**Background**

Integrators of production lines need a robotic visual inspection cell: a free-standing station that moves a camera and its lights round a finished part and photographs it from many directions. They place it in a customer's line, add their own guard, and service it themselves. They therefore want few kinds of spare drive.

**Goals**

- Inspect parts up to 800 mm across, 500 mm tall and 40 kg, from above and from every side, with 250 mm free between optics and surface.
- Be ready for the next view within 1.5 s.
- Return to a view within ±0.05 mm.
- Carry 7 kg at the tool face, so that integrators can fit other optics.
- Let one person load at a comfortable height: the part rests 750 to 1,100 mm above the floor.

**Constraints**

- Volume: 100 cells a year. Cost aim: €45,000 to make.
- Floor space: 1.4 m by 1.1 m, without the guard.
- Mass: under 350 kg. Two people roll it into place on a flat factory floor.
- Supply: 230 V single-phase, 4 kVA.
- Indoors, dusty, up to 40 °C. Air inside the enclosure may be at most 15 K warmer than the room.
- No cable may hang outside the moving parts, where it could catch on a workpiece.
- Tool face to ISO 9409-1-31.5-4-M5. Cameras have a C-mount.
- The site's two-channel guard contact and its network must plug in.
- ISO 10218 and IEC 60204-1 apply.
- The maker is a mid-sized machine builder with machining, sheet-metal, welding, fitting and electrical shops. Its regular suppliers offer castings, forgings, mouldings, extrusions, additive parts, composites, springs, gear cutting, heat treatment, coatings and circuit boards.

---

**Getting the camera round an 800 mm part**

1. **Turn the part.** With a fixed part centred 620 mm from the arm's axis, the far face lies at 1,020. Adding 250 of free distance and 108 from the head's mouth to the flange axis asks for 1,378 mm of reach. A gantry would be at least 800 + 2 × 358 = 1,516 wide, too much for the floor space. A rotary table brings every side to a six-axis arm. The widest side view then puts the wrist 869 from J1, and links of 445 and 430 with a 30 offset reach 905.

2. **Heights.** The platter's top is at 862 and the nests of the raised fixture are at 990. The arm's shoulder is at 1,215, so it works both down the sides and over the top.

**What each joint must hold**

3. **Load case.** I take 7 kg centred 195 mm from J5, the arm stretched level, and estimated masses of 11, 7, 5 and 2 kg from upper arm to wrist. Drive torques are rated/peak.
   - J1: 60° in 1 s needs 4.2 rad/s² × about 25 kg m² = 105 N m; it has 178/433.
   - J2: about 185 N m; it has 178/433.
   - J3: about 78 N m; it has 87/204.
   - J4 and J5: 7 × 9.81 × 0.195 = 13.4 N m; they have 39/96 and 19.5/43.
   - J6: 3.4 N m with the load 50 mm off axis; it has 7/23.
   - The tool plate for other tools puts the load 50 mm further out and, with the adapter, weighs about 0.45 kg. J4 and J5 then hold 7 × 9.81 × 0.245 + 0.45 × 9.81 × 0.105 = 17.3 N m, J3 about 84 and J2 about 193.
   - Table: a 40 kg disc has 3.2 kg m²; the drive has 87/204.

4. **Strain wave reducers.** A planetary gear with 3 arcminutes of play moves the camera 0.9 mm at 1,070 mm. Strain wave gears avoid that play, and their crossed roller bearings carry the next link.

5. **One drive design in three sizes.** J1 and J2 share the large cartridge, J3 and the table the medium one, and J4 has the small one. Each stacks a hollow reducer, frameless motor, spring-applied brake and absolute encoder on one axis. J5 and J6 share a pack with a 40 mm motor. Seven axes thus need four kinds of motor. J5's motor sits behind the wrist and drives through a 40:60 belt, which keeps the wrist slim.

6. **Forks at J2 and J3.** A link hung on one side would need only one bearing. A fork adds a second support, and its hollow left trunnion gives the cables a way through the joint.

7. **A J1 stop that can be renewed.** The drive's peak puts 433 / 0.084 = 5.2 kN on the stop pin. The stop block's M4 screw shears at about 6.4 kN, so it stands against the drive. In a crash it gives way and the block folds an aluminium tube.

**Fifteen leads and no loop outside**

8. **Harness.** Leads pass the hollow J1 and J4, the left trunnions of J2 and J3, and the right one of J5. They are gripped on both sides of J1 to J5, with a loose loop between. J1 turns 170° over 0.475 m, or 358°/m, against the leads' limit of 360. That leaves hardly any margin; longer loops would need larger links. As 170 / 360 = 0.472 m, a lead gripped 3 mm short is already over the limit. Before release J1's range has to be narrowed, or a twist test must clear the leads for more. J6 has a slip ring for Ethernet and 24 V.

**One frame under arm and table**

9. **A welded frame.** Separate stands could drift apart. Two 120 × 60 × 4 beams, 511 mm apart in height, tie the table's 200 mm column to the cabinet frame. The arm stands on a riser of the same 200 × 200 × 4 tube. An estimated overturning moment of 1,160 N m stresses it to 1,160,000 / 201,000 = 6 MPa, so stiffness decides its size.

10. **Steel carries, skins don't.** The arm plate rests on a flange faced after welding. The whole frame is too tall for the mill, so the table's cap lies on four peelable shims. Skins end 2 mm below both plates, under foam.

11. **Roll, then stand.** Five castors of 120 kg move the cell and six feet level it. Three slotted brackets then hold it to the floor. A hard J2 stop can tip an unanchored cell, so anchoring is required.

**Light, heat and electrics**

12. **Head.** Four bars tilted 30° show scratches and edges; a dome lit from behind suits shiny surfaces. The camera sits on a bracket milled from solid and dowelled, so that it keeps its place.

13. **Cooling.** With an estimated 620 W of losses and 180 m³/h, the air warms by 620 / (1.2 × 1005 × 0.05) = 10 K. A filter fan blows in low at the rear, and the air leaves high.

14. **Stopping.** Emergency stop brakes all axes, then drops two contactors 0.5 s later. The guard has its own relay and leaves the contactors in, so a change of parts needs no restart of the controller.

**Making 100 a year**

- Arm links from shoulder to forearm: sand-cast A356, milled at seats and joints. Machining from solid would waste most of each block. Only the small wrist body is milled from solid. The base is iron, since mass there costs no drive torque.
- Side covers of the arm: printed PA12. At this volume and cost aim, a mould for each shape would not pay.
- Hood: moulded ABS, because its bulk would fill much of a powder bed. Its tool must be spread over several years.
- Frame: sawn tube and laser-cut plate, welded and powder coated.
- Skins: laser-cut sheet, most of it flat, in one corner extrusion, sawn to four lengths for 20 posts.
- Shafts, output flanges and trunnions: turned steel; the bearing journals are ground.
- Bought: reducers, motors, brakes, encoders, bearings, controller, computer, switchgear, camera and lens.

**Order of assembly**

1. Weld the frame; fit castors and feet.
2. Slide in controller and computer; clip on the rail gear; screw the tool plate to the socket bar.
3. Stand the posts, slide in the panels, bolt on the top plate with its riser, and fit the deck, the riser's skins and the arm plate.
4. Build the drives on the bench. Hang the table's under its cap and shim it to height.
5. Build the arm from the base outward, J4 before J3, drawing the harness through each joint.
6. Lower the arm, with its three tails hanging through the riser, and plug them in behind the near door.
7. Build the head and mount it.
8. Hang the doors, level, anchor and calibrate.

For service, the doors lift off their pegs, filter mats change from outside, and the arm's plugs lie under its side covers, except J1's, which is behind the base's cover.

**Check against the brief**

- Part size and views: met for reach, 869 of 905 mm. On the widest parts the lowest 100 mm or so is seen at a slant when the part lies straight on the platter. The raised fixture lifts such a part by 128 mm, so that its foot too is seen squarely. Focus at 250 mm is to be tested.
- 40 kg part: drive torque suffices. Even with all the mass at the rim, 40 × 0.4² = 6.4 kg m², 87 of the 204 N m bring it to 120°/s in 6.4 × 2.1 / 87 = 0.15 s. The bearing's moment load is to be tested.
- Loading height: met, 862 to 990 mm, within 750 to 1,100.
- Next view in 1.5 s: to be tested, with the arm's power limit set. A quarter turn of the table takes 0.75 s at 120°/s, plus ramps and settling.
- ±0.05 mm: to be tested.
- 7 kg: met for holding; the reducers' life isn't shown. A continuous hold at full stretch asks J2 for about 185 N m; through the 100:1 reducer that is 185 / 100 = 1.85 N m at the motor, which is rated at 2.9. The reducer's 178 is a rating for turning: much turning near that pose would go past it, though within the 433 peak, and shorten the reducer's life. With the tool plate J2 holds about 193 N m, or 1.93 at the motor, and J3's 84 comes close to its 87 on estimated masses. The average torque of both over a working cycle, and the life that follows, must be worked out before release; if it is too short, they need larger reducers.
- Few spare drives: met, four kinds of motor and five of reducer for seven axes.
- Floor space: met by the cell itself, 1,217 × 916 mm over knobs and control boxes, against 1,400 × 1,100; the turning nests overhang the pedestal and make the length 1,284. With an 800 mm part on the table it is missed, at 1,483. Even without the control boxes the floor brackets make it 1,443, so I ask the buyer whether the part may overhang by 83 mm, inside the guard.
- Mass: estimated at 270 kg; to be weighed. Rolling by two people is to be tested.
- Supply: 230 V is met; 4 kVA isn't certain, even with a limit set in the arm controller, and is to be tested. Nameplates add up to 3,000 + 400 + 400 + 480 = 4,280 if all peak together, and the last three are watts, so the draw in VA is higher still. At an assumed 0.6 W for each VA, losses included, those three take 1,280 / 0.6 = 2,133 VA. The arm controller is therefore set to draw at most 1,800 VA, which makes 3,933 in all. The 67 VA to spare hang on the assumed 0.6, so the draw of those three has to be measured, and the arm's limit set to what they leave of 4,000. This may slow its fastest moves.
- Warming: 10 K by estimate; to be tested, as are dust and 40 °C.
- No hanging cable: met with the head on. With another tool, leads that leave the tool plate by its slot run outside as far as that tool, so the integrator must cover them there.
- Tool face: met, for other tools by a tool plate. The slip ring fills the flange's recess and stands out 24 mm, so a tool without a bore can't go straight on the flange. The head's 22 mm adapter stays on the arm, and the plate takes the head's place on it, with bolt circle, boss, pin and recess in full, 50 mm in front of the flange. From the slip ring to the floor of that recess there are 22 + 22 − 24 = 20 mm, where the leads bend into a slot to the rim; they can also go on through the bore. Only its countersunk screws centre the plate, so a tool's centre is measured once it is on. Until it is needed, the plate is kept on the socket bar behind the near door.
- C-mount, guard and network: met, by the camera's 25.4 mm C-mount thread, an M12 socket with a two-channel relay, and an RJ45 socket.
- Standards: to be tested, once the risk assessment and the performance levels of the safety functions are worked out.
- Cost: not costed, so €45,000 is open until the parts list is priced, which the release needs. The shared drives, printed covers, single post extrusion and mostly flat skins serve it.
- Castings: the upper arm has heavy places where voids may form, so its first castings are X-rayed.

**To be done next**

Get the buyer's answer on floor space, which holds up the release. If the part may not overhang, the control boxes, floor brackets, glands and plugs have to leave the rear, where only the air filter may then stand out: 1,020 + 379.5 = 1,399.5 mm. New places for them, and for their cables, are to be worked out; the model below doesn't have them. The release also waits for J1's narrower range or twist test, the life of J2's and J3's reducers, and the priced parts list.

design.py (build123d, millimetres) builds the pieces and their assembly, and ends with product, the parts list, where each made piece names the folder of its shop programs. Its other words: bodies: what moves as one, the first standing still; joins: how the copies of a body hold; joints: a tree, each at 0 in the pose drawn; couples: gears, screws, belts and cables; cables: drawn only; order: each copy with the way it comes from, and how far; show: about six seconds of the product at work; carries: the load of its use; yearly: how many are made in a year; spec: the ratings, loads, sizes and flows of such a product; drives: what moves each axis; tools: tool points with their payload. Part 1 of 7:

FILE: design.py
"""Visual inspection cell: a six-axis arm with an optical head on a cabinet, and a rotary table on a pedestal."""
import math
from bisect import bisect
from collections import defaultdict, namedtuple
from functools import cache
from itertools import accumulate

from build123d import *


def corners(x, y):
    return [(x, y), (-x, y), (-x, -y), (x, -y)]


# ---------------------------------------------------------------- axes
# Each link is drawn with x forward, y to its left and z up, the upper arm upright and the forearm level.
SHOULDER_X, SHOULDER_Z, UPPER_ARM, ELBOW_OFFSET, FOREARM, WRIST = 30, 395, 445, 20, 430, 80
POSE = dict(J1=-18, J2=-0.5, J3=38.5, J4=5, J5=-38, J6=38, table=-28)
LIMITS = dict(J1=(-170, 170), J2=(-100, 135), J3=(-136 - 90, 153 - 90), J4=(-270, 270), J5=(-120, 120), J6=(-360, 360))
SPEEDS = dict(J1=285, J2=250, J3=300, J4=380, J5=380, J6=600, table=120)
TABLE_X = -620

# ---------------------------------------------------------------- threads and fits
PITCH = {2.5: 0.45, 3: 0.5, 4: 0.7, 5: 0.8, 6: 1, 8: 1.25, 10: 1.5, 12: 1.75}
CLEAR = {2.5: 2.9, 3: 3.4, 4: 4.5, 5: 5.5, 6: 6.6, 8: 9, 10: 11, 12: 13.5}
HEAD = {2.5: 4.5, 3: 5.5, 4: 7, 5: 8.5, 6: 10, 8: 13, 10: 16}  # ISO 4762
SLIP, TIGHT, LEAD_IN = 0.04, 0.02, 0.5  # off a shaft that slips or is bonded; on a seat that is bonded; chamfer
DIAMOND_SPAN, DIAMOND_ANGLE = 1.3, 60  # a diamond pin's flanks meet so many diameters apart, at this angle
DIAMOND_FIT = 0.02  # on its shank, s6 in a reamed H7 hole
BONDED_PIN = (5, 24)  # the size that goes into the iron base: its shank is f8, and is set with retaining compound
PIN_SLOT, PIN_PASS = 1, 0.3  # the second of two dowels stands in a slot that is so much longer; on a hole that a dowel only passes
K5, G6 = 0.01, -0.02  # on a ground journal: for a ring that is pressed on, and for one that slides
FLOAT, END_PLAY = 0.5, 0.15  # off the shoulder of a bearing that floats; along a shaft between two bearings
RUBBER, FOAM = 0.83, 0.73  # what is left of a seal's height when it is fitted
LUG_T = 1.6  # a ring terminal with its toothed washer; its seat is masked from paint and anodising
WASHERS = {"Washer M4": (4.3, 9, 0.8), "Washer M5": (5.3, 10, 1), "Hard washer": (5.3, 12, 2)}  # bore, diameter, thickness: ISO 7089, and a thick one that keeps the seats of J1 to 75 MPa
SPOT_D, SPACER_SPOT_D, SPOT_DEPTH = 13, 11, 2  # the machined seat of a screw in a casting, and of a spacer

# ---------------------------------------------------------------- drive cartridges
# z runs along the axis from the seat of the reducer's flange, toward the output.
Reducer = namedtuple("Reducer", "size ratio rated peak od flange pcd screw body depth out_z bore shaft out_d out_pcd out_n out_screw in_d in_z in_pcd in_screw grams")
Motor = namedtuple("Motor", "od stack overhang gap_d bore torque watts rpm grams")
Drive = namedtuple("Drive", "name gear motor can bearing brake_d brake_pcd brake_torque lead_hole lead_pcd")
LARGE = Drive("Large", Reducer(32, 100, 178, 433, 142, 11, 132, 5, 115, 32.5, 25, 36, 44, 97, 72, 12, 5, 54, -39.5, 45, 4, (2960, 900, 400)),
              Motor(100, 18, 5.5, 76, 62, 2.9, 750, 5000, (520, 235)), 121, (60, 75, 7), 92, 84, 3.2, 6.5, 88)
MEDIUM = Drive("Medium", Reducer(25, 100, 87, 204, 110, 9, 102, 4, 90, 27.5, 21, 29, 35, 76, 57, 12, 4, 42, -33.5, 35.5, 3, (1250, 380, 130)),
               Motor(85, 13, 5.5, 63, 52, 1.4, 400, 6000, (310, 120)), 94, (50, 65, 7), 82, 74, 1.6, 5.5, 76)
SMALL = Drive("Small", Reducer(20, 80, 44, 96, 90, 8, 84, 3, 74, 25.5, 19, 21, 26, 62, 46, 8, 4, 34, -31.5, 27.5, 3, (750, 240, 70)),
              Motor(70, 10, 5, 52, 42, 0.75, 200, 6000, (190, 70)), 78, (40, 52, 7), 68, 60, 0.8, 4.5, 61)
FLANGE_SCREWS, INPUT_SCREWS, BRAKE_SCREWS, CAN_FLANGE, BRAKE_L, GEAR_EFFICIENCY = 12, 6, 3, 5, 14, 0.65
OUTPUT_PILOT, READER_ANGLES, FLAT = 3, (160, 200), 0.8  # a flat on the shaft drives each brake disc, encoder ring and pulley
WAVE_ROOM, WAVE_T, WAVE_W, WAVE_PRESS = 1.5, 0.4, 3, 0.3  # the spring behind a rotor's bearing: its room, sheet and width, and how far it is drawn into the brake
WAVE_FREE, WAVES = 2.5, {"Large": 6, "Medium": 5, "Small": 4}  # its free height, and the waves of each size
LEAD_ANGLE, READER_GAP, END_COVER_T = 300, 0.5, 1.5
# On the covers of J2 and J3 a guide turns with the hub, and keeps the harness off the trunnion; a jaw squeezes it there under a rubber pad.
RIBBON_T, GUIDE_ROOM, GUIDE_WALL, GUIDE_GAP = 6, 7.5, 1.8, 2  # the harness laid flat; the room for it; the guide's wall; its gap in the trunnion's bore
JAW_W, JAW_T, JAW_PAD, JAW_BITE = 8, 2, 2, 0.5
ZERO_PIN = 4  # to master J2 to J5, a gauge pin goes through holes under the covers that line up at zero; J1 is set against its stop, J6 by the camera
# The wrist's two motor packs: z runs from the front of the flange, toward the shaft's nose.
PACK = Drive("Wrist", None, Motor(40, 20, 3.5, 25.5, 17, 0.25, 80, 8000, (115, 45)), 46, (15, 24, 5), 44, 35, 0.3, 4.2, 35)
PACK_FLANGE_D, PACK_FLANGE, PACK_PCD, PACK_ANGLES = 62, 3, 54, (45, 90, 135, 225, 270, 315)
PACK_WALL, PACK_CAP_Z, PACK_END_Z, PACK_NOSE_D, PACK_NOSE, PACK_SHOULDER, PACK_BORE = 7, -36.5, -43.5, 14, 14, 5.5, 10
PACK_SPIGOT, PACK_SPIGOT_H = 31, 2.5  # it centres the reducer of J6
SADDLE_SCREW_Z, TIE_SADDLE, TIE_POST, TIE_Y, TIE_BUNCH, TIE = -40, (14, 12, 3), (4, 8), 40, 7, (3.6, 1.2)  # the saddle on J6's motor: length, width, thickness; its post; the tie's place, and its strap
BEND_OD, BEND_FLANGE, BEND_PCD, BEND_BODY, BEND_OUT_D, BEND_OUT_PCD, BEND_SCREWS, BEND_RATIO = 82, 5, 74, 64, 54, 40, 8, 80  # flat reducer of J5
TWIST_L, TWIST_OUT_D, TWIST_OUT_PCD, TWIST_SCREWS, TWIST_RATIO = 29, 46, 38, 8, 50  # reducer of J6
BEND_TORQUE, TWIST_TORQUE = (22, 43), (7, 23)  # rated and peak, N m
BELT_PITCH, BELT_WIDTH, BELT_TEETH, MOTOR_TEETH, GEAR_TEETH, BELT_CENTRES, PULLEY_Y, PULLEY_W = 2, 6, 130, 40, 60, 79.75, 50.5, 8.5
BELT_SET = 0.75  # the J5 motor slides so far each way, to tension its belt
TOOL_T, TOOL_BOSS, TOOL_RECESS, TOOL_PCD, TOOL_PIN = 10, 40, 20, 31.5, 5  # ISO 9409-1-31.5-4-M5
WRIST_LINER, LINER_BUSH, SLIP_RING = (8, 0.5, 97), (10, 6), (16, 24)  # tube: diameter, wall, length; the others: diameter, length
LINER_SLOT, LINER_BOSS = (2, 5), (13, 4, 1)  # the slot that takes the slip ring's key: width, depth; the boss that holds the liner: diameter, length, lip
SET_SCREW_L, TWIST_SET_Z, TOOL_SET_Z = 6, 10, 7  # M3: one on the flat of J6's rotor shaft, one on the slip ring's collar

# ---------------------------------------------------------------- links
WALL, COVER_WALL, SEAM, JOINT_GAP = 5.5, 2.5, 0.5, 2
BASE_WALL, SHOULDER_BUILD = 7, (7, 7, 6, 3, 0, 0, 0)  # the shoulder's wall thickens toward J1, row by row
# Rows: along, from, to, half width, fullness.
BASE_ROWS = ((8, -89, 89, 89, 2.8), (60, -96, 96, 96, 2.5), (130, -104, 104, 104, 2.2), (204, -112, 112, 112, 2))
SHOULDER_ROWS = ((194, -112, 112, 112, 2), (228, -112, 110, 113, 2), (262, -107, 94, 114, 2.2), (298, -98, 88, 116, 2.6), (332, -86, 97, 116, 3), (365, -72, 108, 116, 3.3), (474, -61, 112, 115, 3.5))
UPPER_ROWS = ((-79, -79, 79, 94, 7), (40, -79, 69, 94, 7), (100, -78, 49, 93, 6), (180, -77, 41, 93, 5.5), (270, -76, 53, 95, 5), (350, -70, 63, 95, 5), (505, -61, 61, 93, 5))
ELBOW_ROWS = ((-60, -60, 60, 80, 8), (40, -57, 62, 72, 7), (112, -48, 66, 56.5, 6), (131, -46, 67, 56.5, 6))
EXTENSION_ROWS = ((119, -47, 66, 56.5, 6), (210, -39, 70, 56.5, 6), (304, -32, 72, 56.5, 6))
FOREARM_ROWS = ((294, -51, 51, 57, 6), (335, -51, 51, 63, 5.5), (400, -52, 52, 64, 5), (482, -52, 52, 64, 5))
BASE_H, FOOT, FOOT_H, FOOT_R, FOOT_BOLT, FOOT_SEAT, FOOT_DOWELS = 198, 188, 18, 17, 81, 15, ((55, 83), (55, -83))
FOOT_PIN = (6, 12)  # diameter, and depth in the foot
FOOT_STEP, FOOT_STEP_D = 108, 100  # the step under each screw's head
BASE_DECK_T, BASE_MOUTH, PAD_X, PAD_Z, PAD_W, PAD_WINDOW = 12, 140, -114, (88, 190), 84, (52, 70)
PAD_SCREWS = [(y, z) for y in (-34, 34) for z in (100, 178)]
BASE_COVER, BASE_COVER_W = ((-103, 192), (-158, 192), (-127, 22), (-88, 22)), 96  # side of the connector cover
COVER_LID = (2, 5)  # how far the cover's lid stands over its back, at the corners and in the middle
PLATE_T, COVER_SCREWS, BATTERY_AT, FITTING_PITCH, FITTING_T = 4, [(-132, y) for y in (-25, 25)], (16, 140), 62, 2.5
BATTERY, BASE_EARTH, BASE_GROMMET = (20, 52, 17), (-12, 172), (-12, 128)
GLAND_PLATE, GLAND_PCD, TAIL_WAY = (166, 3), 152, 140  # the arm's three tails hang through the riser, with their plugs on
Tail = namedtuple("Tail", "at d thread flats")
TAILS = {"Power gland": Tail((-6, 24), 18, 32, 38), "Signal gland": Tail((34, 24), 12, 20, 26), "Ethernet gland": Tail((16, -8), 6, 16, 19)}
# J1's stop: just past each end of the range a hardened pin in the shoulder meets the nose of a block in the base. The block stands still against the drive's peak torque;
# in a crash it shears its screw and folds one of two tubes, at about 13 kN over 25, which takes 320 J. Screw and tubes are then renewed
STOP_PCD, STOP_ANGLES, STOP_PIN, STOP_PIN_OUT = 168, (0, 50, -50, 120, -120), (16, 40), 11  # the pin stands at the first angle; more pins at the others let a site narrow the sweep
STOP_FIT = (0.01, -0.03)  # on the pin, m6, and on its bore, R7
STOP_W, STOP_NOSE, STOP_PLAY, STOP_BED, SHEAR_ANGLE = 21, 10, 0.5, 62, 189  # the block's width, its nose and its play; half the arc of the cast bed; the screw's place
CRUSH_TUBE, CRUSH_ANGLE = (15, 2, 40), 30  # diameter, wall, length; from the nose to a tube's middle
FOOT_BLEND = ((15, -93.5, 93.5, 93.5, 6), (27, -88.5, 88.5, 88.5, 2.5))
COVER_PEGS, COVER_TAB = [(113, y) for y in (-37, 37)], (15, 22)  # two tabs at the cover's foot drop over pegs in the arm plate
SHOULDER_FOOT, SHOULDER_FLOOR, SADDLE_Z, SADDLE_R, SADDLE_HOLE = BASE_H + JOINT_GAP, 213, 262, 18, 100
SHOULDER_PAD = (104, 219)  # the floor is thicker round J1's output screws: diameter, top
LUG, SIDE_PAD_Z, SIDE_PAD_Y, SIDE_PAD, SIDE_PAD_HOLES = (123, 22, 203, 223), 228, 116, (46, 22), 25
BLANKING_SCREWS = [(88, -60, z) for z in (216, 232)]  # they close two threads in the shoulder's front
Fork = namedtuple("Fork", "hub gap seat bore flange_d flange pcd screw count bearing seam screws zero")
SHOULDER_FORK = Fork(67, 69.5, 88, 88, 108, 6, 99, 5, 10, (80, 100, 10), ((120, 396), (102, 353), (60, 336), (-5, 336), (-47, 353), (-65, 396)), ((32, 456), (87, 367), (-36, 367)), (-44, 44))
ELBOW_FORK = Fork(59, 61.5, 74, 68, 88, 5, 78, 4, 10, (50, 65, 7), ((80, 203), (-12, 227), (-100, 305)), ((51, 438), (-51, 438), (34, 224), (-63, 287)), (-35, -35))
WRIST_FORK = Fork(32, 33.5, 42, BEND_BODY, BEND_OD, BEND_FLANGE, BEND_PCD, 3, BEND_SCREWS, (50, 65, 7), None, ((468, 26), (468, -26), (309, 42), (309, -42)), (0, BEND_PCD / 2))
SCOOP, SCOOP_TILT = ((SHOULDER_FORK.hub, 125), (79, 205), (104, 330)), 14  # the hollow flanks of the upper arm
CROTCH = ((120, 95), (4, 322), (-120, 205))  # room for the folded forearm
TROUGH = (56, 24)  # the hollow that runs from the crotch down the front: half width, depth
FRONT_SEAM, FRONT_SEAM_Y, FRONT_SEAM_W, FRONT_SEAM_END = ((45.5, 105), (38.5, 175), (44, 235)), -48, 0.8, 20  # the floor of the seam beside it; its end runs out in a radius
EXTENSION_X, FOREARM_X, SPLICE_T, SPLICE_PCD, SPLICE_SCREWS, SPLICE_HOLE, SPLICE_DOWEL_Y = 125, 300, 12, 54, 6, 36, 42
ELBOW_PAD, EXTENSION_PAD = (68, 61, 70), (228, 67.5, 52)  # tapped pads on top: x, floor, pitch of the two holes
FOREARM_REAR, FOREARM_MOUTH, WRIST_R, WRIST_NOSE, WRIST_ROOM = 310, 61, 47, 36, 60
THROAT_X, THROAT_FLAT, THROAT_SLOPE = FOREARM - WRIST_R - 2.5, 16, (26, 42)  # the fork's wall behind the wrist: upright so far from the axis, then it falls back
MOUTH_PLAY, MOUTH_WALL, MOUTH_LIP, MOUTH_LIP_Z, MOUTH_SCREW = 0.8, 3, 1.2, (17, 38), (24, 19)  # the cover of the forearm's mouth; its screws: across, and up the slope
WRIST_POCKET = (50, 11, 8, 23)  # an undercut for the leads' bends: diameter, behind the axis, from and to on the right
FOREARM_PAD, USER_SOCKET, AIR_PLATE = (304, 346, 62, 49.5), (317, 17), (325, -13)
BEND_MOTOR_X = FOREARM - BELT_CENTRES
END_PLATE_T, ROLL_ZERO = 1, (-47, -30)  # the plate on which the J4 seal runs
EXTENSION_FRONT = FOREARM_X - END_PLATE_T - JOINT_GAP
CLAMP_W, CLAMP_BASE, CLAMP_EARS, CLAMPS = 30, 5, ((-29, 0), (29, 0)), {"Lead clamp": 9, "Wrist lead clamp": 7}  # each with the height of its jaws
SHOULDER_CLAMP_Y, CLAMP_SPACER, UPPER_CLAMP, FOREARM_CLAMP_X = 31, 15, (-9, 60, 254), 383
SHELF = (76, 14, 10)  # the seat of the upper arm's clamp: length, width, thickness
SHOULDER_EARTH, UPPER_EARTH, EXTENSION_EARTH, FOREARM_EARTH, WRIST_EARTH, TABLE_EARTH = (30, 30), (-5, 312), (28, 0), (345, -30), (-10, 24.5), (-64, 0)

# ---------------------------------------------------------------- harness
ORANGE, SIGNAL, RED, MAINS, CONTROL, NETWORK, EARTH = (f"{colour} rubber" for colour in ("orange", "black", "red", "grey", "blue", "green", "yellow"))
Lead = namedtuple("Lead", "d last finish")  # last: the last joint that it reaches
LEADS = {**{f"J{k} motor": Lead(d, k, ORANGE) for k, d in enumerate((6, 6, 5, 4, 4, 4), 1)}, **{f"J{k} encoder": Lead(3, k, SIGNAL) for k in range(1, 7)},
         "Ethernet": Lead(6, 6, NETWORK), "24 V": Lead(3, 6, RED), "earth": Lead(3, 6, EARTH)}
# The order in which the leads lie side by side where the harness is laid flat; thin ones lie in pairs, one on the other.
RIBBON = (("J2 encoder",), ("J6 encoder", "24 V"), ("J6 motor",), ("J3 motor",), ("J2 motor",), ("Ethernet",), ("J5 motor",), ("J4 motor",), ("J5 encoder", "J4 encoder"), ("J3 encoder", "earth"))

# ---------------------------------------------------------------- optical head: from the flange's face, z toward the camera tower
LENS_X, MOUTH_Z, RIM_H, HOOD_WALL, HOOD_SLOT = 115, -108, 10, 2.5, (76, 22)
HOOD_ROWS = ((-140, -112.5, 112.5, 112.5, 8), (MOUTH_Z + RIM_H, -110, 110, 110, 8), (-66, -108, 108, 108, 8), (-44, -102, 102, 102, 7), (-20, -83, 83, 83, 7), (2, -64, 64, 64, 6), (28, -54, 54, 53, 6), (80, -51, 51, 51, 6), (196, -47, 47, 48.5, 6))
BADGE_D, BADGE_Y, BADGE_Z = 78, 52.5, 149  # the round boss on each side of the tower
ADAPTER_D, ADAPTER_L, ADAPTER_PCD, UPRIGHT_T = 70, 22, 56, 8
LIGHT_FRAME, LIGHT_FRAME_R, LIGHT_FRAME_Z, LIGHT_FRAME_T, HOOD_SCREW, UPRIGHT_SCREWS = 192, 22, -50, 4, 82, (27, 9, -9, -27)
DOME_D, DOME_H, DOME_T, DOME_FLANGE, DOME_PCD, DOME_EYE = 146, 14, 2, 164, 155, 30
BAR_L, BAR_FOOT, BAR_SCREW_X, BAR_FACE, BAR_TILT, BAR_BOARD = 150, (81, 93), 55, (89.5, -91), 30, (149.4, 16)
DIFFUSER_DEPTH, BAR_BOARD_DEPTH, BAR_LEAD_DEPTH, BAR_LEAD_HOLES = 3.1, 10.3, 6, 67  # behind the lit face
BRACKET_T, BRACKET_POST, BRACKET_W, BRACKET_Z, BRACKET_TOPS, BOARD_PLATE_T, BOARD_PLATE_TOP = 10, 12, 56, -19, (28, 56), 3, 132
BRACKET_SCREWS, BRACKET_PINS, HEAD_BORE = [(y, 0) for y in (-20, 20)], [(y, 10) for y in (-20, 20)], 17  # the bore passes the slip ring and its RJ45 plug
BRACKET_SLOT = (3, 6)  # for the second pin: its diameter, and the depth
CAMERA, CAMERA_Z, CAMERA_SCREWS = (44, 29, 62), 30, [(y, z) for y in (-10, 10) for z in (38, 50)]
STROBE_BOARD, STROBE_Z, STROBE_HOLES, STANDOFF = (64, 72), 94, (22, 30), 6
CAMERA_PLUG, LIGHT_PLUGS = (0, 30), [(-16 + 9 * k, -19) for k in range(5)]  # on the strobe board: the four bars' plugs, then the ring's
RING_BOARD, RING_SCREWS, RING_SPACER, RING_PLUG = (116, 46), ((-50, 0), (-36, 18), (-36, -18)), 4, (-14, -39)

# ---------------------------------------------------------------- body
CORNER_R, GROOVE, GROOVE_DEPTH, PORT = 57, (53, 55), 5, 34  # the corner post's section, about the centre of its arc
SHEET, SKIN_Z, PLINTH_Z, PANEL_Z, EDGE_Z, BAND_H, DECK_T = 1.5, 20, 70, 595, 607, 68, 2
DECK_Z, RISER_Z, ARM_Z, CAP_Z, CAP_T, PLATE_EDGE = EDGE_Z + BAND_H + DECK_T, 800, 820, 789, 15, 1.5
# The arm plate and the pedestal's cap bear on steel alone: the skins end short of them, under a foam gasket. The riser is faced after welding;
# the frame is too tall for the mill, so the cap lies on four peelable shims, which are stripped from 6 to the height that the column asks for
RELIEF, TRIM_GASKET, SHIM = 2, (3, 8), (10.5, 28, 3)
COLLAR_Z, COLUMN_TOP = CAP_Z - RELIEF - BAND_H, CAP_Z - SHIM[2]
Room = namedtuple("Room", "x half_x half_y")
CABINET, PEDESTAL, RISER = Room(60, 310, 435), Room(TABLE_X, 134, 134), Room(0, 148, 148)
LINK_HALF, LINK_X, LID_T, LID_SCREWS, LINK_SCREW = 100, (-489, -485.5, -248), 2, [(x, y) for x in (-440, -270) for y in (-38, 38)], (-476, 543)
TUBE, TUBE_WALL, BOTTOM_RAIL_H, BEAM, COLUMN, COLUMN_WALL, FRAME_Y, PAD_T = 40, 4, 60, (120, 60), 200, 4, 370, 10
BOTTOM_T, FLOOR_Z, FLOOR_T, FLANGE_T, RISER_FLANGE_T, RAIL_TOP = 4, 80, 12, 12, 17, 591
LIGHT_WALL, RIB_X, RIB_L = 3, 280, 640  # a ladder of ribs stiffens the top plate
CASTORS, FEET = ([(CABINET.x + x, y) for x, y in corners(*at)] for at in ((150, 280), (240, 305)))  # it rolls on the castors and works on the feet
PEDESTAL_CASTOR, PEDESTAL_FEET = (TABLE_X + 25, 0), [(TABLE_X - 60, y) for y in (-60, 60)]
DECK_SCREWS, ARM_PLATE_SCREWS, CAP_SCREW, CABLE_SLOT = corners(165, 165), corners(80, 45), 85, (113, 22, 60)
RISER_SCREWS, FRONT_SCREWS, FRONT_SCREW_Z = [(x, z) for x in (-80, 80) for z in (688, 790)], (134, FRAME_Y - TUBE / 2), 580
FAN_Y, FAN_Z, FAN_PITCH, GRILLE, GRILLE_T, VENT_D, VENT_SLOT, VENT_PITCH = 225, 478, 105, 124, 10, 114, 8, 11
FILTER, FILTER_CUT, FILTER_OUT, FILTER_IN, INLET_FAN = 255, 224, 12, 18, (200, 90)  # a filter's face, its cut-out, and how far it stands out and in; the fan's diameter and depth
INLET_AT, OUTLET_Z = (80, 280), 435  # air comes in low in the rear panel, between the two cases, and leaves high: by the far door and both front grilles
LATCH_X, LATCH_Z, LATCH_GRIP, DOOR_DEPTH, DOOR_TOP, DOOR_PEGS = 155, 538, 26, 20, 592, (13, 190)
DOOR_STUD, DOOR_EARTH, DOOR_RETURN, GASKET = (180, 260), (88, 180), 13, (4.5, 9)
PEG_D, PEG_H = 8, 10  # the pegs stand higher than a latched door can rise
STOP_Z, ISOLATOR_AT, SWITCH_PLATE = 670, (-160, EDGE_Z + BAND_H / 2), (80, 60, 4)  # on the far side: the stop at the loading place, the isolator in the green edge
GLAND_AT, STATION_GLAND_AT, GUARD_AT, PENDANT_AT, NETWORK_AT = ((y, 170) for y in (270, -110, -205, -250, -295))  # on the rear panel
RELEASE_GLAND_AT, REAR_STUD = (-265, 320), (-70, 220)
# Two control boxes hang on the rear panel: each with its place, its height and its controls from the top down
BOXES = {"Station": ((-140, 450), 200, ("stop", "reset", "start", "mode")), "Release": ((-265, 490), 110, ("axis", "brake"))}
BOX_W, BOX_DEPTH, BOX_PITCH, BOX_GLAND, BOX_EARS = 72, 56, 46, 24, ((44, 0), (-44, 0))
SELECTORS = {"mode": 90, "axis": 315}  # these turn: automatic or teaching; off, J1 to J6 or the table
REAR_RAIL, REAR_RAIL_Z, REAR_RAIL_SCREWS = (20, 40), 120, (-300, -100, 100, 300)
ANCHOR_Y, ANCHOR_Z, ANCHOR_HOLES, ANCHOR_W, ANCHOR_T, ANCHOR_SET, ANCHOR_BAR = 250, 40, (-20, 20), 80, 5, 12, (115, 25, 10)  # a floor bracket slides ANCHOR_SET up and down
POST_CAP = 10
GEAR_Y, GEAR_POST_X, GEAR_BAR_T, RAIL_ZS, RAIL_L = 272, 232, 5, (460, 285), 420  # the rail gear faces the far door
SOCKET_BAR, SOCKET_BAR_Z, ETHERNET_AT = (64, 5), 375, (0, 0)  # the arm's sockets stand on a bar just behind the near door
TOOL_PLATE_T, TOOL_PLATE_SLOT, TOOL_PLATE_AT = 28, (14, 18), (140, 0)  # the tool face for other tools: its thickness; its slot's width and depth; its place on that bar, where it is kept
Socket = namedtuple("Socket", "at shell flange pitch plug length")
SOCKETS = {"Power socket": Socket((-180, 0), 41, 50.8, 39.7, 50, 85), "Signal socket": Socket((-80, 0), 27, 36.5, 29.4, 35, 60)}  # MIL-DTL-5015 size 28; MIL-DTL-26482 size 20

# ---------------------------------------------------------------- rotary table
TABLE_OUT_Z, HOUSING_D, HOUSING_PCD, HOUSING_BOTTOM, HUB_D, HUB_PCD, HUB_SEAL = 786, 146, 130, 748, 95, 81, (95, 110, 10)
PLATTER_Z, PLATTER_D, PLATTER_T, PLATTER_PIN, PLATTER_SCREWS, HOME_AT, HOME_PITCH = 850, 218, 12, 55, 150, (80, 10), 1
CENTRE_PIN, PIN_SEAT, HOME_GAP, FLAG_ANGLE = 16, 8, 4.5, 22.5  # the sensor is blind to the platter, and sees a screw's head 1.2 away
FIXTURE, FIXTURE_T, POST_D, POST_L, POST_AT = (216, 170), 8, 14, 102, (93, 62)
NEST, NEST_X, NEST_SCREWS, NEST_PIN = (132, 170, 10), 120, [(x, y) for x in (-52, -24) for y in (-35, 35)], 30
WORKPIECE = (340, 160, 76)
FIXTURE_SLOT, FIXTURE_SLOT_XS = (80, 8), (71, 87)


# ---------------------------------------------------------------- features that many pieces share
CUT, UP = Mode.SUBTRACT, (Align.CENTER, Align.CENTER, Align.MIN)
RIGHT, FRONT, REAR = Plane.XZ, Plane.YZ, Plane((0, 0, 0), (0, 1, 0), (-1, 0, 0))  # seen from -y, +x and -x


def outline(points, plane=Plane.XY):
    return plane * Face(Wire.make_polygon([(u, v, 0) for u, v in points]))


def profile(*points):
    """Half the section of a round piece, from (diameter, z) points."""
    return outline([(d / 2, z) for d, z in points], Plane.XZ)


def circle(pcd, count, start=0.0):
    return [(pcd / 2 * math.cos(a := math.radians(start + 360 * k / count)), pcd / 2 * math.sin(a)) for k in range(count)]


def at_angles(pcd, angles):
    return [circle(pcd, 1, a)[0] for a in angles]


def on(plane, points):
    return [plane.location * Pos(u, v) for u, v in points]


def flank(side, y, points):
    """Places (x, z) on a link's left (1) or right (-1) flank, facing out."""
    return [Pos(x, side * y, z) * Rot(-90 * side, 0, 0) for x, z in points]


def block(x0, x1, y0, y1, z0, z1, mode=Mode.ADD):
    with Locations(((x0 + x1) / 2, (y0 + y1) / 2, (z0 + z1) / 2)):
        Box(abs(x1 - x0), abs(y1 - y0), abs(z1 - z0), mode=mode)


def sink(places, *steps, mode=CUT):
    """A stepped round hole or boss that runs down from each place: (diameter, depth) points."""
    tool = Solid.revolve(profile((0, -steps[0][1]), *((d, -z) for d, z in steps), (0, -steps[-1][1])), 360, Axis.Z)
    with Locations(*places):
        add(tool, mode=mode)


def drill(places, d, depth, above=0.0):
    sink(places, (d, -above), (d, depth))


def boss(places, d, depth, mode=Mode.ADD):
    sink(places, (d, 0), (d, depth), mode=mode)


def tap(places, size, depth):
    """A blind thread, with three pitches of core hole and the drill's point below it."""
    core, floor = round(size - PITCH[size] + 0.01, 1), depth + 3 * PITCH[size]
    sink(places, (size, 0), (size, depth), (core, depth), (core, floor), (0.01, floor + 0.18 * core))


def counterbore(places, size, head, depth, above=0.0):
    sink(places, (HEAD[size] + 1, -above), (HEAD[size] + 1, head), (CLEAR[size], head), (CLEAR[size], depth))


def countersink(places, size, depth):
    sink(places, (2.24 * size + 0.2, 0), (CLEAR[size], (2.24 * size + 0.2 - CLEAR[size]) / 2), (CLEAR[size], depth))


def seat(places, d, depth):
    """A bored seat with its lead-in."""
    sink(places, (d + 2 * LEAD_IN, 0), (d, LEAD_IN), (d, depth))


def slot(length, width, angle=0):
    with BuildSketch() as sketch:
        SlotOverall(length, width, rotation=angle)
    return sketch.sketch.face()


def pin_slot(plane, pins, d):
    """The slot for the second of two dowels: close across, and free toward the first."""
    (u0, v0), (u1, v1) = pins
    return plane.location * Pos(u1, v1) * slot(d + PIN_SLOT, d + TIGHT, math.degrees(math.atan2(v1 - v0, u1 - u0)))


def shaft_flat(d, z0, z1):
    block(d / 2 - FLAT, d, -d, d, z0, z1, CUT)


def bore_flat(d, z0, z1):
    """Turns a round bore into the D that fits a shaft's flat."""
    half = math.sqrt(d * FLAT)
    block(d / 2 - FLAT + SLIP, d / 2 + 0.5, -half, half, z0, z1)


def level(z, points=((0, 0),)):
    return on(Plane.XY.offset(z), points)


def under(z, points=((0, 0),)):
    return [Pos(x, y, z) * Rot(180, 0, 0) for x, y in points]


def make_ring(inner, outer, z0, z1):
    with BuildPart() as ring:
        revolve(profile((inner, z0), (outer, z0), (outer, z1), (inner, z1)), Axis.Z)
    return ring.part


# ---------------------------------------------------------------- sculpted bodies
def section(x, y0, y1, half, n, slope):
    """The outline across X at x: y0 to y1 wide on the parting, half high to each side. n: 2 an ellipse, 6 nearly square. It leans in from the parting by slope."""
    y, wide, edges, spans = (y0 + y1) / 2, (y1 - y0) / 2, [], 16
    lean = min(slope * half, 0.6 * wide)
    fine = []
    for k in range(401):
        c, rise = math.cos(k * math.pi / 400), math.sin(k * math.pi / 400) ** (2 / n) if 0 < k < 400 else 0
        fine.append((y + (wide - lean * rise) * math.copysign(abs(c) ** (2 / n), c), half * rise))
    run = [0, *accumulate(math.dist(a, b) for a, b in zip(fine, fine[1:]))]
    spots = [(bisect(run, s := run[-1] * k / spans) - 1, s) for k in range(1, spans)]
    spots = [fine[0], *([a + (b - a) * (s - run[i]) / (run[i + 1] - run[i]) for a, b in zip(fine[i], fine[i + 1])] for i, s in spots), fine[-1]]
    for side in (1, -1):
        ways = [Vector(0, -lean, way * side * half).normalized() * (run[-1] / spans) for way in (1, -1)]
        edges.append(Edge.make_spline([Vector(x, u, side * v) for u, v in spots], ways, parameters=list(range(spans + 1)), scale=False))
    return Wire(edges)


def drum(row, depth, taper):
    """Rows that close an end over depth as a drum about Z, its rim as full as the section and its sides leaning in by taper."""
    x, y0, y1, half, n = row
    y, wide = (y0 + y1) / 2, (y1 - y0) / 2
    return [(x + depth * (1 - (out := math.sqrt(1 - f * f))), y - wide * f, y + wide * f, min(half * (1 - out ** n) ** (1 / n) - taper * abs(depth) * out, 25 * abs(depth) * (1 - out)), n - (n - 2) * (1 - f) ** 2 * 0.7)
            for f in (0.1, 0.2, 0.3, 0.4, 0.5, 0.6, 0.7, 0.8, 0.87, 0.93, 0.97, 0.99, 1)]


def even(rows):
    """Rows at even steps, on curves that pass through the given ones and never overshoot them."""
    steps = [math.hypot(b[0] - a[0], max(abs(v - u) for u, v in zip(a[1:4], b[1:4]))) for a, b in zip(rows, rows[1:])]
    rates = [[(v - u) / h for u, v in zip(a, b)] for a, b, h in zip(rows, rows[1:], steps)]
    slopes = [rates[0], *([2 * p * q / (p + q) if p * q > 0 else 0 for p, q in zip(a, b)] for a, b in zip(rates, rates[1:])), rates[-1]]
    out, count = [], min(max(round(sum(steps) / 12), 10), 40)
    for i in range(count):
        s, k = i * sum(steps) / (count - 1), 0
        while k < len(steps) - 1 and s > steps[k]:
            s, k = s - steps[k], k + 1
        t, h = s / steps[k], steps[k]
        out.append([(1 + 2 * t) * (1 - t) ** 2 * a + t * (1 - t) ** 2 * h * p + t * t * (3 - 2 * t) * b + t * t * (t - 1) * h * q for a, b, p, q in zip(rows[k], rows[k + 1], slopes[k], slopes[k + 1])])
    return out


@cache
def body(rows, wall=0.0, start=0, end=0, upright=False, draft=1.5, taper=0.0):
    """A smooth solid through rows (along, from, to, half width, fullness), along x or upright, parted on y = 0. start, end: radius of a drum there. With wall: the room inside."""
    if wall:
        def slant(k, i):
            a, b = rows[max(k - 1, 0)], rows[min(k + 1, len(rows) - 1)]
            return wall * math.hypot(1, (b[i] - a[i]) / (b[0] - a[0]))
        rows = [(r[0], r[1] + slant(k, 1), r[2] - slant(k, 2), r[3] - slant(k, 3), r[4]) for k, r in enumerate(rows)]
    for way, radius in ((1, start), (-1, end)):
        first, *rest = rows[::way]
        first = (first[0] + way * (wall if radius else -bool(wall)), *first[1:])
        rows = ((drum(first, way * (radius - wall), taper) if radius else [first]) + rest)[::way]
    at = Plane((0, 0, 0), (0, 0, 1), (0, 1, 0)) if upright else Plane.XZ
    rows = even(rows)
    near = [(rows[max(k - 1, 0)], rows[min(k + 1, len(rows) - 1)]) for k in range(len(rows))]
    steep = [min(math.hypot(1, max(abs(b[1] - a[1]), abs(b[2] - a[2])) / (b[0] - a[0])), 5) for a, b in near]
    return Solid.make_loft([at * section(*row, math.tan(math.radians(draft)) * s) for row, s in zip(rows, steep)])


# ---------------------------------------------------------------- drive cartridges
def stack_z(d):
    """Front and rear face of the stator's laminations."""
    front = -(d.gear.depth + 2 if d.gear else PACK_WALL + 1) - d.motor.overhang
    return front, front - d.motor.stack


def bearing_z(d):
    """Front face of the rear bearing."""
    return stack_z(d)[1] - d.motor.overhang - 1.5 if d.gear else PACK_CAP_Z - 0.5


def brake_z(d):
    return bearing_z(d) - d.bearing[2] - WAVE_ROOM


def tail_d(d):
    return d.bearing[0] - 1


def reader_holes(d):
    return at_angles(d.brake_pcd, READER_ANGLES)


def end_cover_holes(d):
    return at_angles(d.brake_pcd, (45, 135, 260) if d.gear else (90, 270))


# A diamond pin of the screws' size clocks each flange and each output, between two screws.
def flange_pin(g):
    return circle(g.pcd, 1)


def output_pin(g):
    return circle(g.out_pcd, 1, 180 / g.out_n)


def fork_pin(fork):
    return circle(fork.pcd, 1, 90)


BEND_PIN, TWIST_PIN, PIN_HOLD = circle(BEND_OUT_PCD, 1, 180 / BEND_SCREWS), [(-17, 0)], 8


def make_reducer_housing(g):
    with BuildPart() as case:
        revolve(profile((g.shaft + 1, -g.depth), (g.body - 2, -g.depth), (g.body - SLIP, 1 - g.depth), (g.body - SLIP, 0), (g.od, 0), (g.od, g.flange), (g.body, g.flange),
                        (g.body, g.out_z - 4), (g.out_d + 1, g.out_z - 4), (g.out_d + 1, 2), (g.shaft + 1, 2)), Axis.Z)
        drill(level(g.flange, circle(g.pcd, FLANGE_SCREWS, 15)), CLEAR[g.screw], g.flange)
        drill(level(g.flange, flange_pin(g)), g.screw, g.flange)
    return case.part


def make_reducer_output(g):
    with BuildPart() as disc:
        revolve(profile((g.shaft + 1, 2.3), (g.out_d - SLIP, 2.3), (g.out_d - SLIP, g.out_z - LEAD_IN), (g.out_d - 1, g.out_z), (g.shaft + 5, g.out_z),
                        (g.shaft + 5, g.out_z - OUTPUT_PILOT), (g.shaft + 1, g.out_z - OUTPUT_PILOT)), Axis.Z)
        drill(level(g.out_z, circle(g.out_pcd, g.out_n)), g.out_screw, 2.5 * g.out_screw)
        drill(level(g.out_z, output_pin(g)), g.out_screw, PIN_HOLD)
    return disc.part


def make_reducer_input(g):
    with BuildPart() as shaft:
        revolve(profile((g.bore, g.in_z), (g.in_d - SLIP, g.in_z), (g.in_d - SLIP, -g.depth - 0.4), (g.shaft, -g.depth - 0.4), (g.shaft, g.out_z - 4), (g.bore, g.out_z - 4)), Axis.Z)
        drill(under(g.in_z, circle(g.in_pcd, INPUT_SCREWS)), g.in_screw, -g.in_z - g.depth - 0.5)
    return shaft.part


def can_profile(d):
    """The bearing's bore is open at both ends: the outer ring slides in it."""
    g, m, rear, end, race = d.gear, d.motor, stack_z(d)[1], brake_z(d), d.bearing[1] + TIGHT
    step, wall, pilot = bearing_z(d), m.od + 5, d.can - SLIP * (3 if d is LARGE else 1)
    return ((g.body + 1, 0), (g.od, 0), (g.od, -CAN_FLANGE), (pilot, -CAN_FLANGE), (pilot, -g.depth - 4), (wall, -g.depth - 4 - (d.can - wall) / 2), (wall, end + 2), (wall - 4, end),
            (race + 1, end), (race, end + LEAD_IN), (race, step - LEAD_IN), (race + 1, step), (m.od - 3, step), (m.od - 3, rear), (m.od, rear), (m.od, -g.depth - 1.5),
            (m.od + 1, -g.depth - 1), (g.body, -g.depth - 1), (g.body, -LEAD_IN))


def lead_hole(d):
    """Where the motor's phases and earth leave the can, in a sleeve; the brake's pair joins them."""
    return circle(d.lead_pcd, 1, LEAD_ANGLE)[0]


def lead_notch(d, top, depth):
    with Locations(Pos(0, 0, top) * Rot(0, 0, LEAD_ANGLE) * Pos(d.lead_pcd / 2 + d.lead_hole, 0)):
        add(Solid.extrude(slot(3 * d.lead_hole, d.lead_hole), (0, 0, -depth)), mode=CUT)


def make_motor_can(d):
    with BuildPart() as can:
        revolve(profile(*can_profile(d)), Axis.Z)
        drill(level(0, circle(d.gear.pcd, FLANGE_SCREWS, 15)), CLEAR[d.gear.screw], CAN_FLANGE)
        drill(under(brake_z(d), circle(d.brake_pcd, BRAKE_SCREWS)), 3, 8.5)
        drill(under(brake_z(d), [lead_hole(d)]), d.lead_hole, 8.5)
        drill(level(0, flange_pin(d.gear)), d.gear.screw + PIN_PASS, CAN_FLANGE)  # the pilot alone centres the can
    return can.part


def rotor_shaft_profile(d, stock=0.0):
    g, m, journal, end, shoulder = d.gear, d.motor, d.bearing[0] + K5 + stock, brake_z(d) - BRAKE_L + READER_GAP, bearing_z(d)
    nose, collar, hollow, tail = g.in_z + 4, stack_z(d)[0] + 2, g.in_pcd + HEAD[g.in_screw] + 1, tail_d(d) - SLIP
    return ((g.in_d + 1, nose), (m.bore + 4, nose), (m.bore + 4, collar), (m.bore - SLIP, collar), (m.bore - SLIP, shoulder), (journal, shoulder), (journal, brake_z(d) - 1), (tail, brake_z(d) - 1),
            (tail, end + LEAD_IN), (tail - 1, end), (hollow, end), (hollow, g.in_z - 5), (g.bore, g.in_z - 5), (g.bore, g.in_z), (g.in_d, g.in_z), (g.in_d, nose - LEAD_IN))


def make_rotor_shaft(d):
    with BuildPart() as shaft:
        revolve(profile(*rotor_shaft_profile(d)), Axis.Z)
        drill(level(d.gear.in_z, circle(d.gear.in_pcd, INPUT_SCREWS)), CLEAR[d.gear.in_screw], 5)
        shaft_flat(tail_d(d), brake_z(d) - BRAKE_L, brake_z(d) - 1)
    return shaft.part


def make_stator(d):
    m, (front, rear) = d.motor, stack_z(d)
    outer, inner = m.od - 4.4, m.gap_d + 2.6
    with BuildPart() as stator:
        revolve(profile((m.gap_d, rear), (inner, rear), (inner, rear - m.overhang + 1), (inner + 2, rear - m.overhang), (outer - 2, rear - m.overhang), (outer, rear - m.overhang + 1), (outer, rear), (m.od - SLIP, rear),
                        (m.od - SLIP, front), (outer, front), (outer, front + m.overhang - 1), (outer - 2, front + m.overhang), (inner + 2, front + m.overhang), (inner, front + m.overhang - 1), (inner, front), (m.gap_d, front)), Axis.Z)
        with Locations((0, 0, front + m.overhang), (0, 0, rear - m.overhang)), PolarLocations((outer + inner) / 4, 12):
            Box(outer / 2 - inner / 2 + 2, 1, 1.5 * m.overhang, mode=CUT)  # between the coils
    return stator.part


def make_rotor(d):
    m, (front, rear) = d.motor, stack_z(d)
    with BuildPart() as rotor:
        revolve(profile((m.bore, rear - 2), (m.gap_d - 1.2, rear - 2), (m.gap_d - 1.2, front + 2), (m.bore, front + 2)), Axis.Z)
        with Locations((0, 0, (front + rear) / 2)), PolarLocations(m.gap_d / 2 - 0.6, 14):
            Box(3, 0.6, m.stack + 4, mode=CUT)  # between the magnets
    return rotor.part


def make_bearing_ring(size, outer):
    """One ring of a thin-section ball bearing that stands on z = 0; the outer one carries the seals and the balls, which run in the inner one's groove."""
    bore, od, width = size
    split, ball = bore + 0.4 * (od - bore), (od - bore) / 4
    with BuildPart() as ring:
        if outer:
            revolve(profile((split + 0.3, 0.4), (od - 4, 0.4), (od - 4, 0), (od - 0.6, 0), (od, 0.3), (od, width - 0.3), (od - 0.6, width), (od - 4, width), (od - 4, width - 0.4), (split + 0.3, width - 0.4)), Axis.Z)
            add(make_ring(split - ball / 2 + 0.3, split + 1, (width - ball) / 2, (width + ball) / 2))  # the row of balls
        else:
            revolve(profile((bore, 0.3), (bore + 0.6, 0), (split, 0), (split, width), (bore + 0.6, width), (bore, width - 0.3)), Axis.Z)
            add(make_ring(split - ball / 2, split + 1, (width - ball - END_PLAY) / 2, (width + ball + END_PLAY) / 2), mode=CUT)
    return ring.part


def make_wave_spring(d):
    """It stands on the brake, and presses the bearing's outer ring toward the reducer."""
    outer, wave, count = d.bearing[1] / 2 - 0.3, (WAVE_ROOM + WAVE_PRESS - WAVE_T) / 2, WAVES[d.name]
    rims = [Edge.make_spline([(x, y, brake_z(d) - WAVE_PRESS + wave * (1 + math.cos(count * math.atan2(y, x)))) for x, y in circle(2 * r, 12 * count)], periodic=True) for r in (outer - WAVE_W, outer)]
    with BuildPart() as spring:
        extrude(Face.make_surface_from_curves(*rims), WAVE_T, dir=(0, 0, 1))
    return spring.part


def make_brake_body(d):
    z, hub, disc = brake_z(d), tail_d(d) + 4.6, d.brake_pcd - 6
    with BuildPart() as brake:
        revolve(profile((hub, z), (d.brake_d, z), (d.brake_d, z - BRAKE_L), (hub + 5, z - BRAKE_L), (hub + 5, z - 10), (hub, z - 10), (hub, z - 5.3), (disc + 1, z - 5.3), (disc + 1, z - 1.7), (hub, z - 1.7)), Axis.Z)
        counterbore(under(z - BRAKE_L, circle(d.brake_pcd, BRAKE_SCREWS)), 3, 3.5, BRAKE_L)
        lead_notch(d, z, BRAKE_L)
        drill(under(z - BRAKE_L, reader_holes(d) + end_cover_holes(d)), 2.5, 6)
    return brake.part


def make_brake_disc(d):
    z, bore, disc = brake_z(d), tail_d(d), d.brake_pcd - 6
    with BuildPart() as rotor:
        revolve(profile((bore, z - 1), (bore + 4, z - 1), (bore + 4, z - 2), (disc, z - 2), (disc, z - 5), (bore + 4, z - 5), (bore + 4, z - 10.5), (bore, z - 10.5)), Axis.Z)
        bore_flat(bore, z - 10.5, z - 1)
    return rotor.part


def make_encoder_ring(d):
    faces = brake_z(d) - BRAKE_L + READER_GAP, brake_z(d) - 10.5
    with BuildPart() as ring:
        add(make_ring(tail_d(d), tail_d(d) + 8, *faces))
        bore_flat(tail_d(d), *faces)
    return ring.part


def reader_sector(inner, outer, z0, z1, more, mode=Mode.ADD):
    """Part of a ring, which reaches more degrees past each of the reader's screws."""
    with Locations(Rot(0, 0, READER_ANGLES[0] - more)):
        add(Solid.revolve(profile((inner, z0), (outer, z0), (outer, z1), (inner, z1)), READER_ANGLES[1] - READER_ANGLES[0] + 2 * more, Axis.Z), mode=mode)


def make_encoder_reader(d):
    z = brake_z(d) - BRAKE_L
    with BuildPart() as reader:
        reader_sector(tail_d(d) + 1, d.brake_d, z, z - 1.6, 12)
        block(-d.brake_pcd / 2 - 2, -d.brake_pcd / 2 + 4, -3, 3, z - 1.6, z - 4)  # keyed socket, for 5 V, battery and data only
        drill(level(z, reader_holes(d)), CLEAR[2.5], 1.6)
    return reader.part

def pack_can_profile():
    m, front, race = PACK.motor, stack_z(PACK)[0], PACK.bearing[1]
    return ((race - 3, PACK_SPIGOT_H), (PACK_SPIGOT - 1, PACK_SPIGOT_H), (PACK_SPIGOT - TIGHT, PACK_SPIGOT_H - LEAD_IN), (PACK_SPIGOT - TIGHT, 0),
            (PACK_FLANGE_D, 0), (PACK_FLANGE_D, -PACK_FLANGE), (PACK.can - SLIP, -PACK_FLANGE), (PACK.can - SLIP, PACK_END_Z + 1), (PACK.can - 2, PACK_END_Z), (m.od + 2, PACK_END_Z),
            (m.od + 1, PACK_END_Z + LEAD_IN), (m.od + 1, PACK_CAP_Z), (m.od, PACK_CAP_Z), (m.od, front), (m.od - 3, front), (m.od - 3, -PACK_WALL), (race + 1, -PACK_WALL), (race, LEAD_IN - PACK_WALL), (race, -1.5), (race - 3, -1.5))


def make_pack_can():
    with BuildPart() as can:
        revolve(profile(*pack_can_profile()), Axis.Z)
        drill(level(0, at_angles(PACK_PCD, PACK_ANGLES)), 3 + 2 * BELT_SET, PACK_FLANGE)
        drill([SADDLE_SCREW], CLEAR[3], 4)
    return can.part


def pack_cap_profile():
    od, race, floor = PACK.motor.od + 1 - SLIP, PACK.bearing[1], PACK_END_Z + 1.5 - END_PLAY
    return ((race + 1, PACK_CAP_Z), (od - 1, PACK_CAP_Z), (od, PACK_CAP_Z - LEAD_IN), (od, PACK_END_Z), (race - 3, PACK_END_Z), (race - 3, floor), (race, floor), (race, PACK_CAP_Z - LEAD_IN))


def make_pack_cap():
    with BuildPart() as cap:
        revolve(profile(*pack_cap_profile()), Axis.Z)
        drill(level(PACK_CAP_Z, circle(PACK.brake_pcd, BRAKE_SCREWS)), 3, PACK_CAP_Z - PACK_END_Z)
        drill(level(PACK_CAP_Z, [lead_hole(PACK)]), PACK.lead_hole, PACK_CAP_Z - PACK_END_Z)
        tap([SADDLE_SCREW * Pos(0, 0, (PACK.motor.od + 1 - PACK.can) / 2)], 3, 5.3)
    return cap.part


def pack_shaft_profile(stock=0.0):
    nose, journal, seat_d, collar, end = PACK_NOSE_D - SLIP, PACK.bearing[0] + K5 + stock, PACK.motor.bore - SLIP, stack_z(PACK)[0] + 2, PACK_END_Z - BRAKE_L + READER_GAP
    race_z = -1.5 - PACK.bearing[2]
    return ((PACK_BORE, PACK_NOSE), (nose - 1, PACK_NOSE), (nose, PACK_NOSE - LEAD_IN), (nose, PACK_SHOULDER), (journal, PACK_SHOULDER), (journal, race_z), (18, race_z), (18, race_z - 1), (20, race_z - 1), (20, collar), (seat_d, collar),
            (seat_d, bearing_z(PACK)), (journal, bearing_z(PACK)), (journal, PACK_END_Z - 1), (nose, PACK_END_Z - 1), (nose, end + LEAD_IN), (nose - 1, end), (PACK_BORE, end))


def make_pack_shaft():
    with BuildPart() as shaft:
        revolve(profile(*pack_shaft_profile()), Axis.Z)
        shaft_flat(PACK_NOSE_D, PACK_SHOULDER, PACK_NOSE)
        shaft_flat(PACK_NOSE_D, PACK_END_Z - BRAKE_L, PACK_END_Z - 1)
    return shaft.part


# The flat reducer of J5: z runs out from the left cheek's seat.
BEND_OUT_Z = WRIST_FORK.hub - 1.5 - WRIST_FORK.seat


def make_bend_housing():
    with BuildPart() as case:
        revolve(profile((BEND_OUT_D + 1, BEND_OUT_Z + 3), (BEND_BODY - SLIP, BEND_OUT_Z + 3), (BEND_BODY - SLIP, 0), (BEND_OD, 0), (BEND_OD, BEND_FLANGE), (BEND_BODY, BEND_FLANGE), (BEND_BODY, 7.5), (19, 7.5), (19, 0), (BEND_OUT_D + 1, 0)), Axis.Z)
        drill(level(BEND_FLANGE, circle(BEND_PCD, BEND_SCREWS, 22.5)), CLEAR[3], BEND_FLANGE)
        drill(level(BEND_FLANGE, fork_pin(WRIST_FORK)), 3, BEND_FLANGE)
    return case.part


def make_bend_output():
    with BuildPart() as disc:
        revolve(profile((19, BEND_OUT_Z), (BEND_OUT_D - SLIP, BEND_OUT_Z), (BEND_OUT_D - SLIP, -0.3), (19, -0.3)), Axis.Z)
        drill(under(BEND_OUT_Z, circle(BEND_OUT_PCD, BEND_SCREWS)), 3, 8)
        drill(under(BEND_OUT_Z, BEND_PIN), 3, PIN_HOLD)
    return disc.part


def make_bend_input():
    pulley = PULLEY_Y - WRIST_FORK.seat
    with BuildPart() as shaft:
        revolve(profile((8, BEND_OUT_Z + 2), (18, BEND_OUT_Z + 2), (18, pulley), (PACK_NOSE_D - SLIP, pulley), (PACK_NOSE_D - SLIP, pulley + PULLEY_W), (8, pulley + PULLEY_W)), Axis.Z)
        shaft_flat(PACK_NOSE_D, pulley, pulley + PULLEY_W)
    return shaft.part


def pulley_r(teeth):
    """Radius over the teeth."""
    return teeth * BELT_PITCH / math.pi / 2 - 0.25


def make_pulley(teeth, flanged):
    """One pulley guides the belt; the other has no flanges, so that the belt slips on."""
    d = 2 * pulley_r(teeth)
    with BuildPart() as pulley:
        add(make_ring(PACK_NOSE_D, d, 0, PULLEY_W))
        with Locations((0, 0, PULLEY_W / 2)), PolarLocations(d / 2, teeth):
            Box(1.5, 1.1, PULLEY_W, mode=CUT)
        for z in (0, PULLEY_W - 0.8) * flanged:
            add(make_ring(d - 4, d + 4, z, z + 0.8))
        bore_flat(PACK_NOSE_D, 0, PULLEY_W)
    return pulley.part


def make_belt():
    """It lies on the motor's pulley at the origin and on the reducer's along x."""
    def loop(grow):
        a, b = pulley_r(MOTOR_TEETH) + grow, pulley_r(GEAR_TEETH) + grow
        s = (b - a) / BELT_CENTRES
        c = math.sqrt(1 - s * s)
        p, q = [(-a * s, k * a * c) for k in (1, -1)], [(BELT_CENTRES - b * s, k * b * c) for k in (1, -1)]
        return Face(Wire([Edge.make_three_point_arc(p[0], (-a, 0), p[1]), Edge.make_line(p[1], q[1]), Edge.make_three_point_arc(q[1], (BELT_CENTRES + b, 0), q[0]), Edge.make_line(q[0], p[0])]))
    with BuildPart() as belt:
        extrude(loop(1.2), BELT_WIDTH, dir=(0, 0, 1))
        extrude(loop(0.02), BELT_WIDTH, dir=(0, 0, 1), mode=CUT)
    return belt.part


# The reducer of J6: z runs forward from the motor pack's flange.
TWIST_OUT_Z = WRIST - TOOL_T - WRIST_NOSE - PACK_FLANGE
TWIST_SET = Pos(PACK_NOSE_D / 2 - FLAT + SET_SCREW_L, 0, TWIST_SET_Z) * Rot(0, 90, 0)
TOOL_SET = flank(1, (TOOL_RECESS - SLIP) / 2 + SET_SCREW_L, [(0, TOOL_SET_Z)])[0]


def make_twist_housing():
    with BuildPart() as case:
        revolve(profile((PACK_SPIGOT, 0), (PACK_FLANGE_D, 0), (PACK_FLANGE_D, TWIST_L - 1), (PACK_FLANGE_D - 2, TWIST_L), (TWIST_OUT_D + 0.6, TWIST_L), (TWIST_OUT_D + 0.6, 16), (PACK_SPIGOT, 16)), Axis.Z)
        counterbore(level(TWIST_L, at_angles(PACK_PCD, PACK_ANGLES)), 3, 8, TWIST_L)
    return case.part


def make_twist_output():
    with BuildPart() as disc:
        revolve(profile((PACK_NOSE_D, 16.3), (TWIST_OUT_D, 16.3), (TWIST_OUT_D, TWIST_OUT_Z), (26, TWIST_OUT_Z), (26, TWIST_OUT_Z - 3), (PACK_NOSE_D, TWIST_OUT_Z - 3)), Axis.Z)
        drill(level(TWIST_OUT_Z, circle(TWIST_OUT_PCD, TWIST_SCREWS, 22.5)), 3, 8)
        drill(level(TWIST_OUT_Z, TWIST_PIN), 3, PIN_HOLD)
    return disc.part
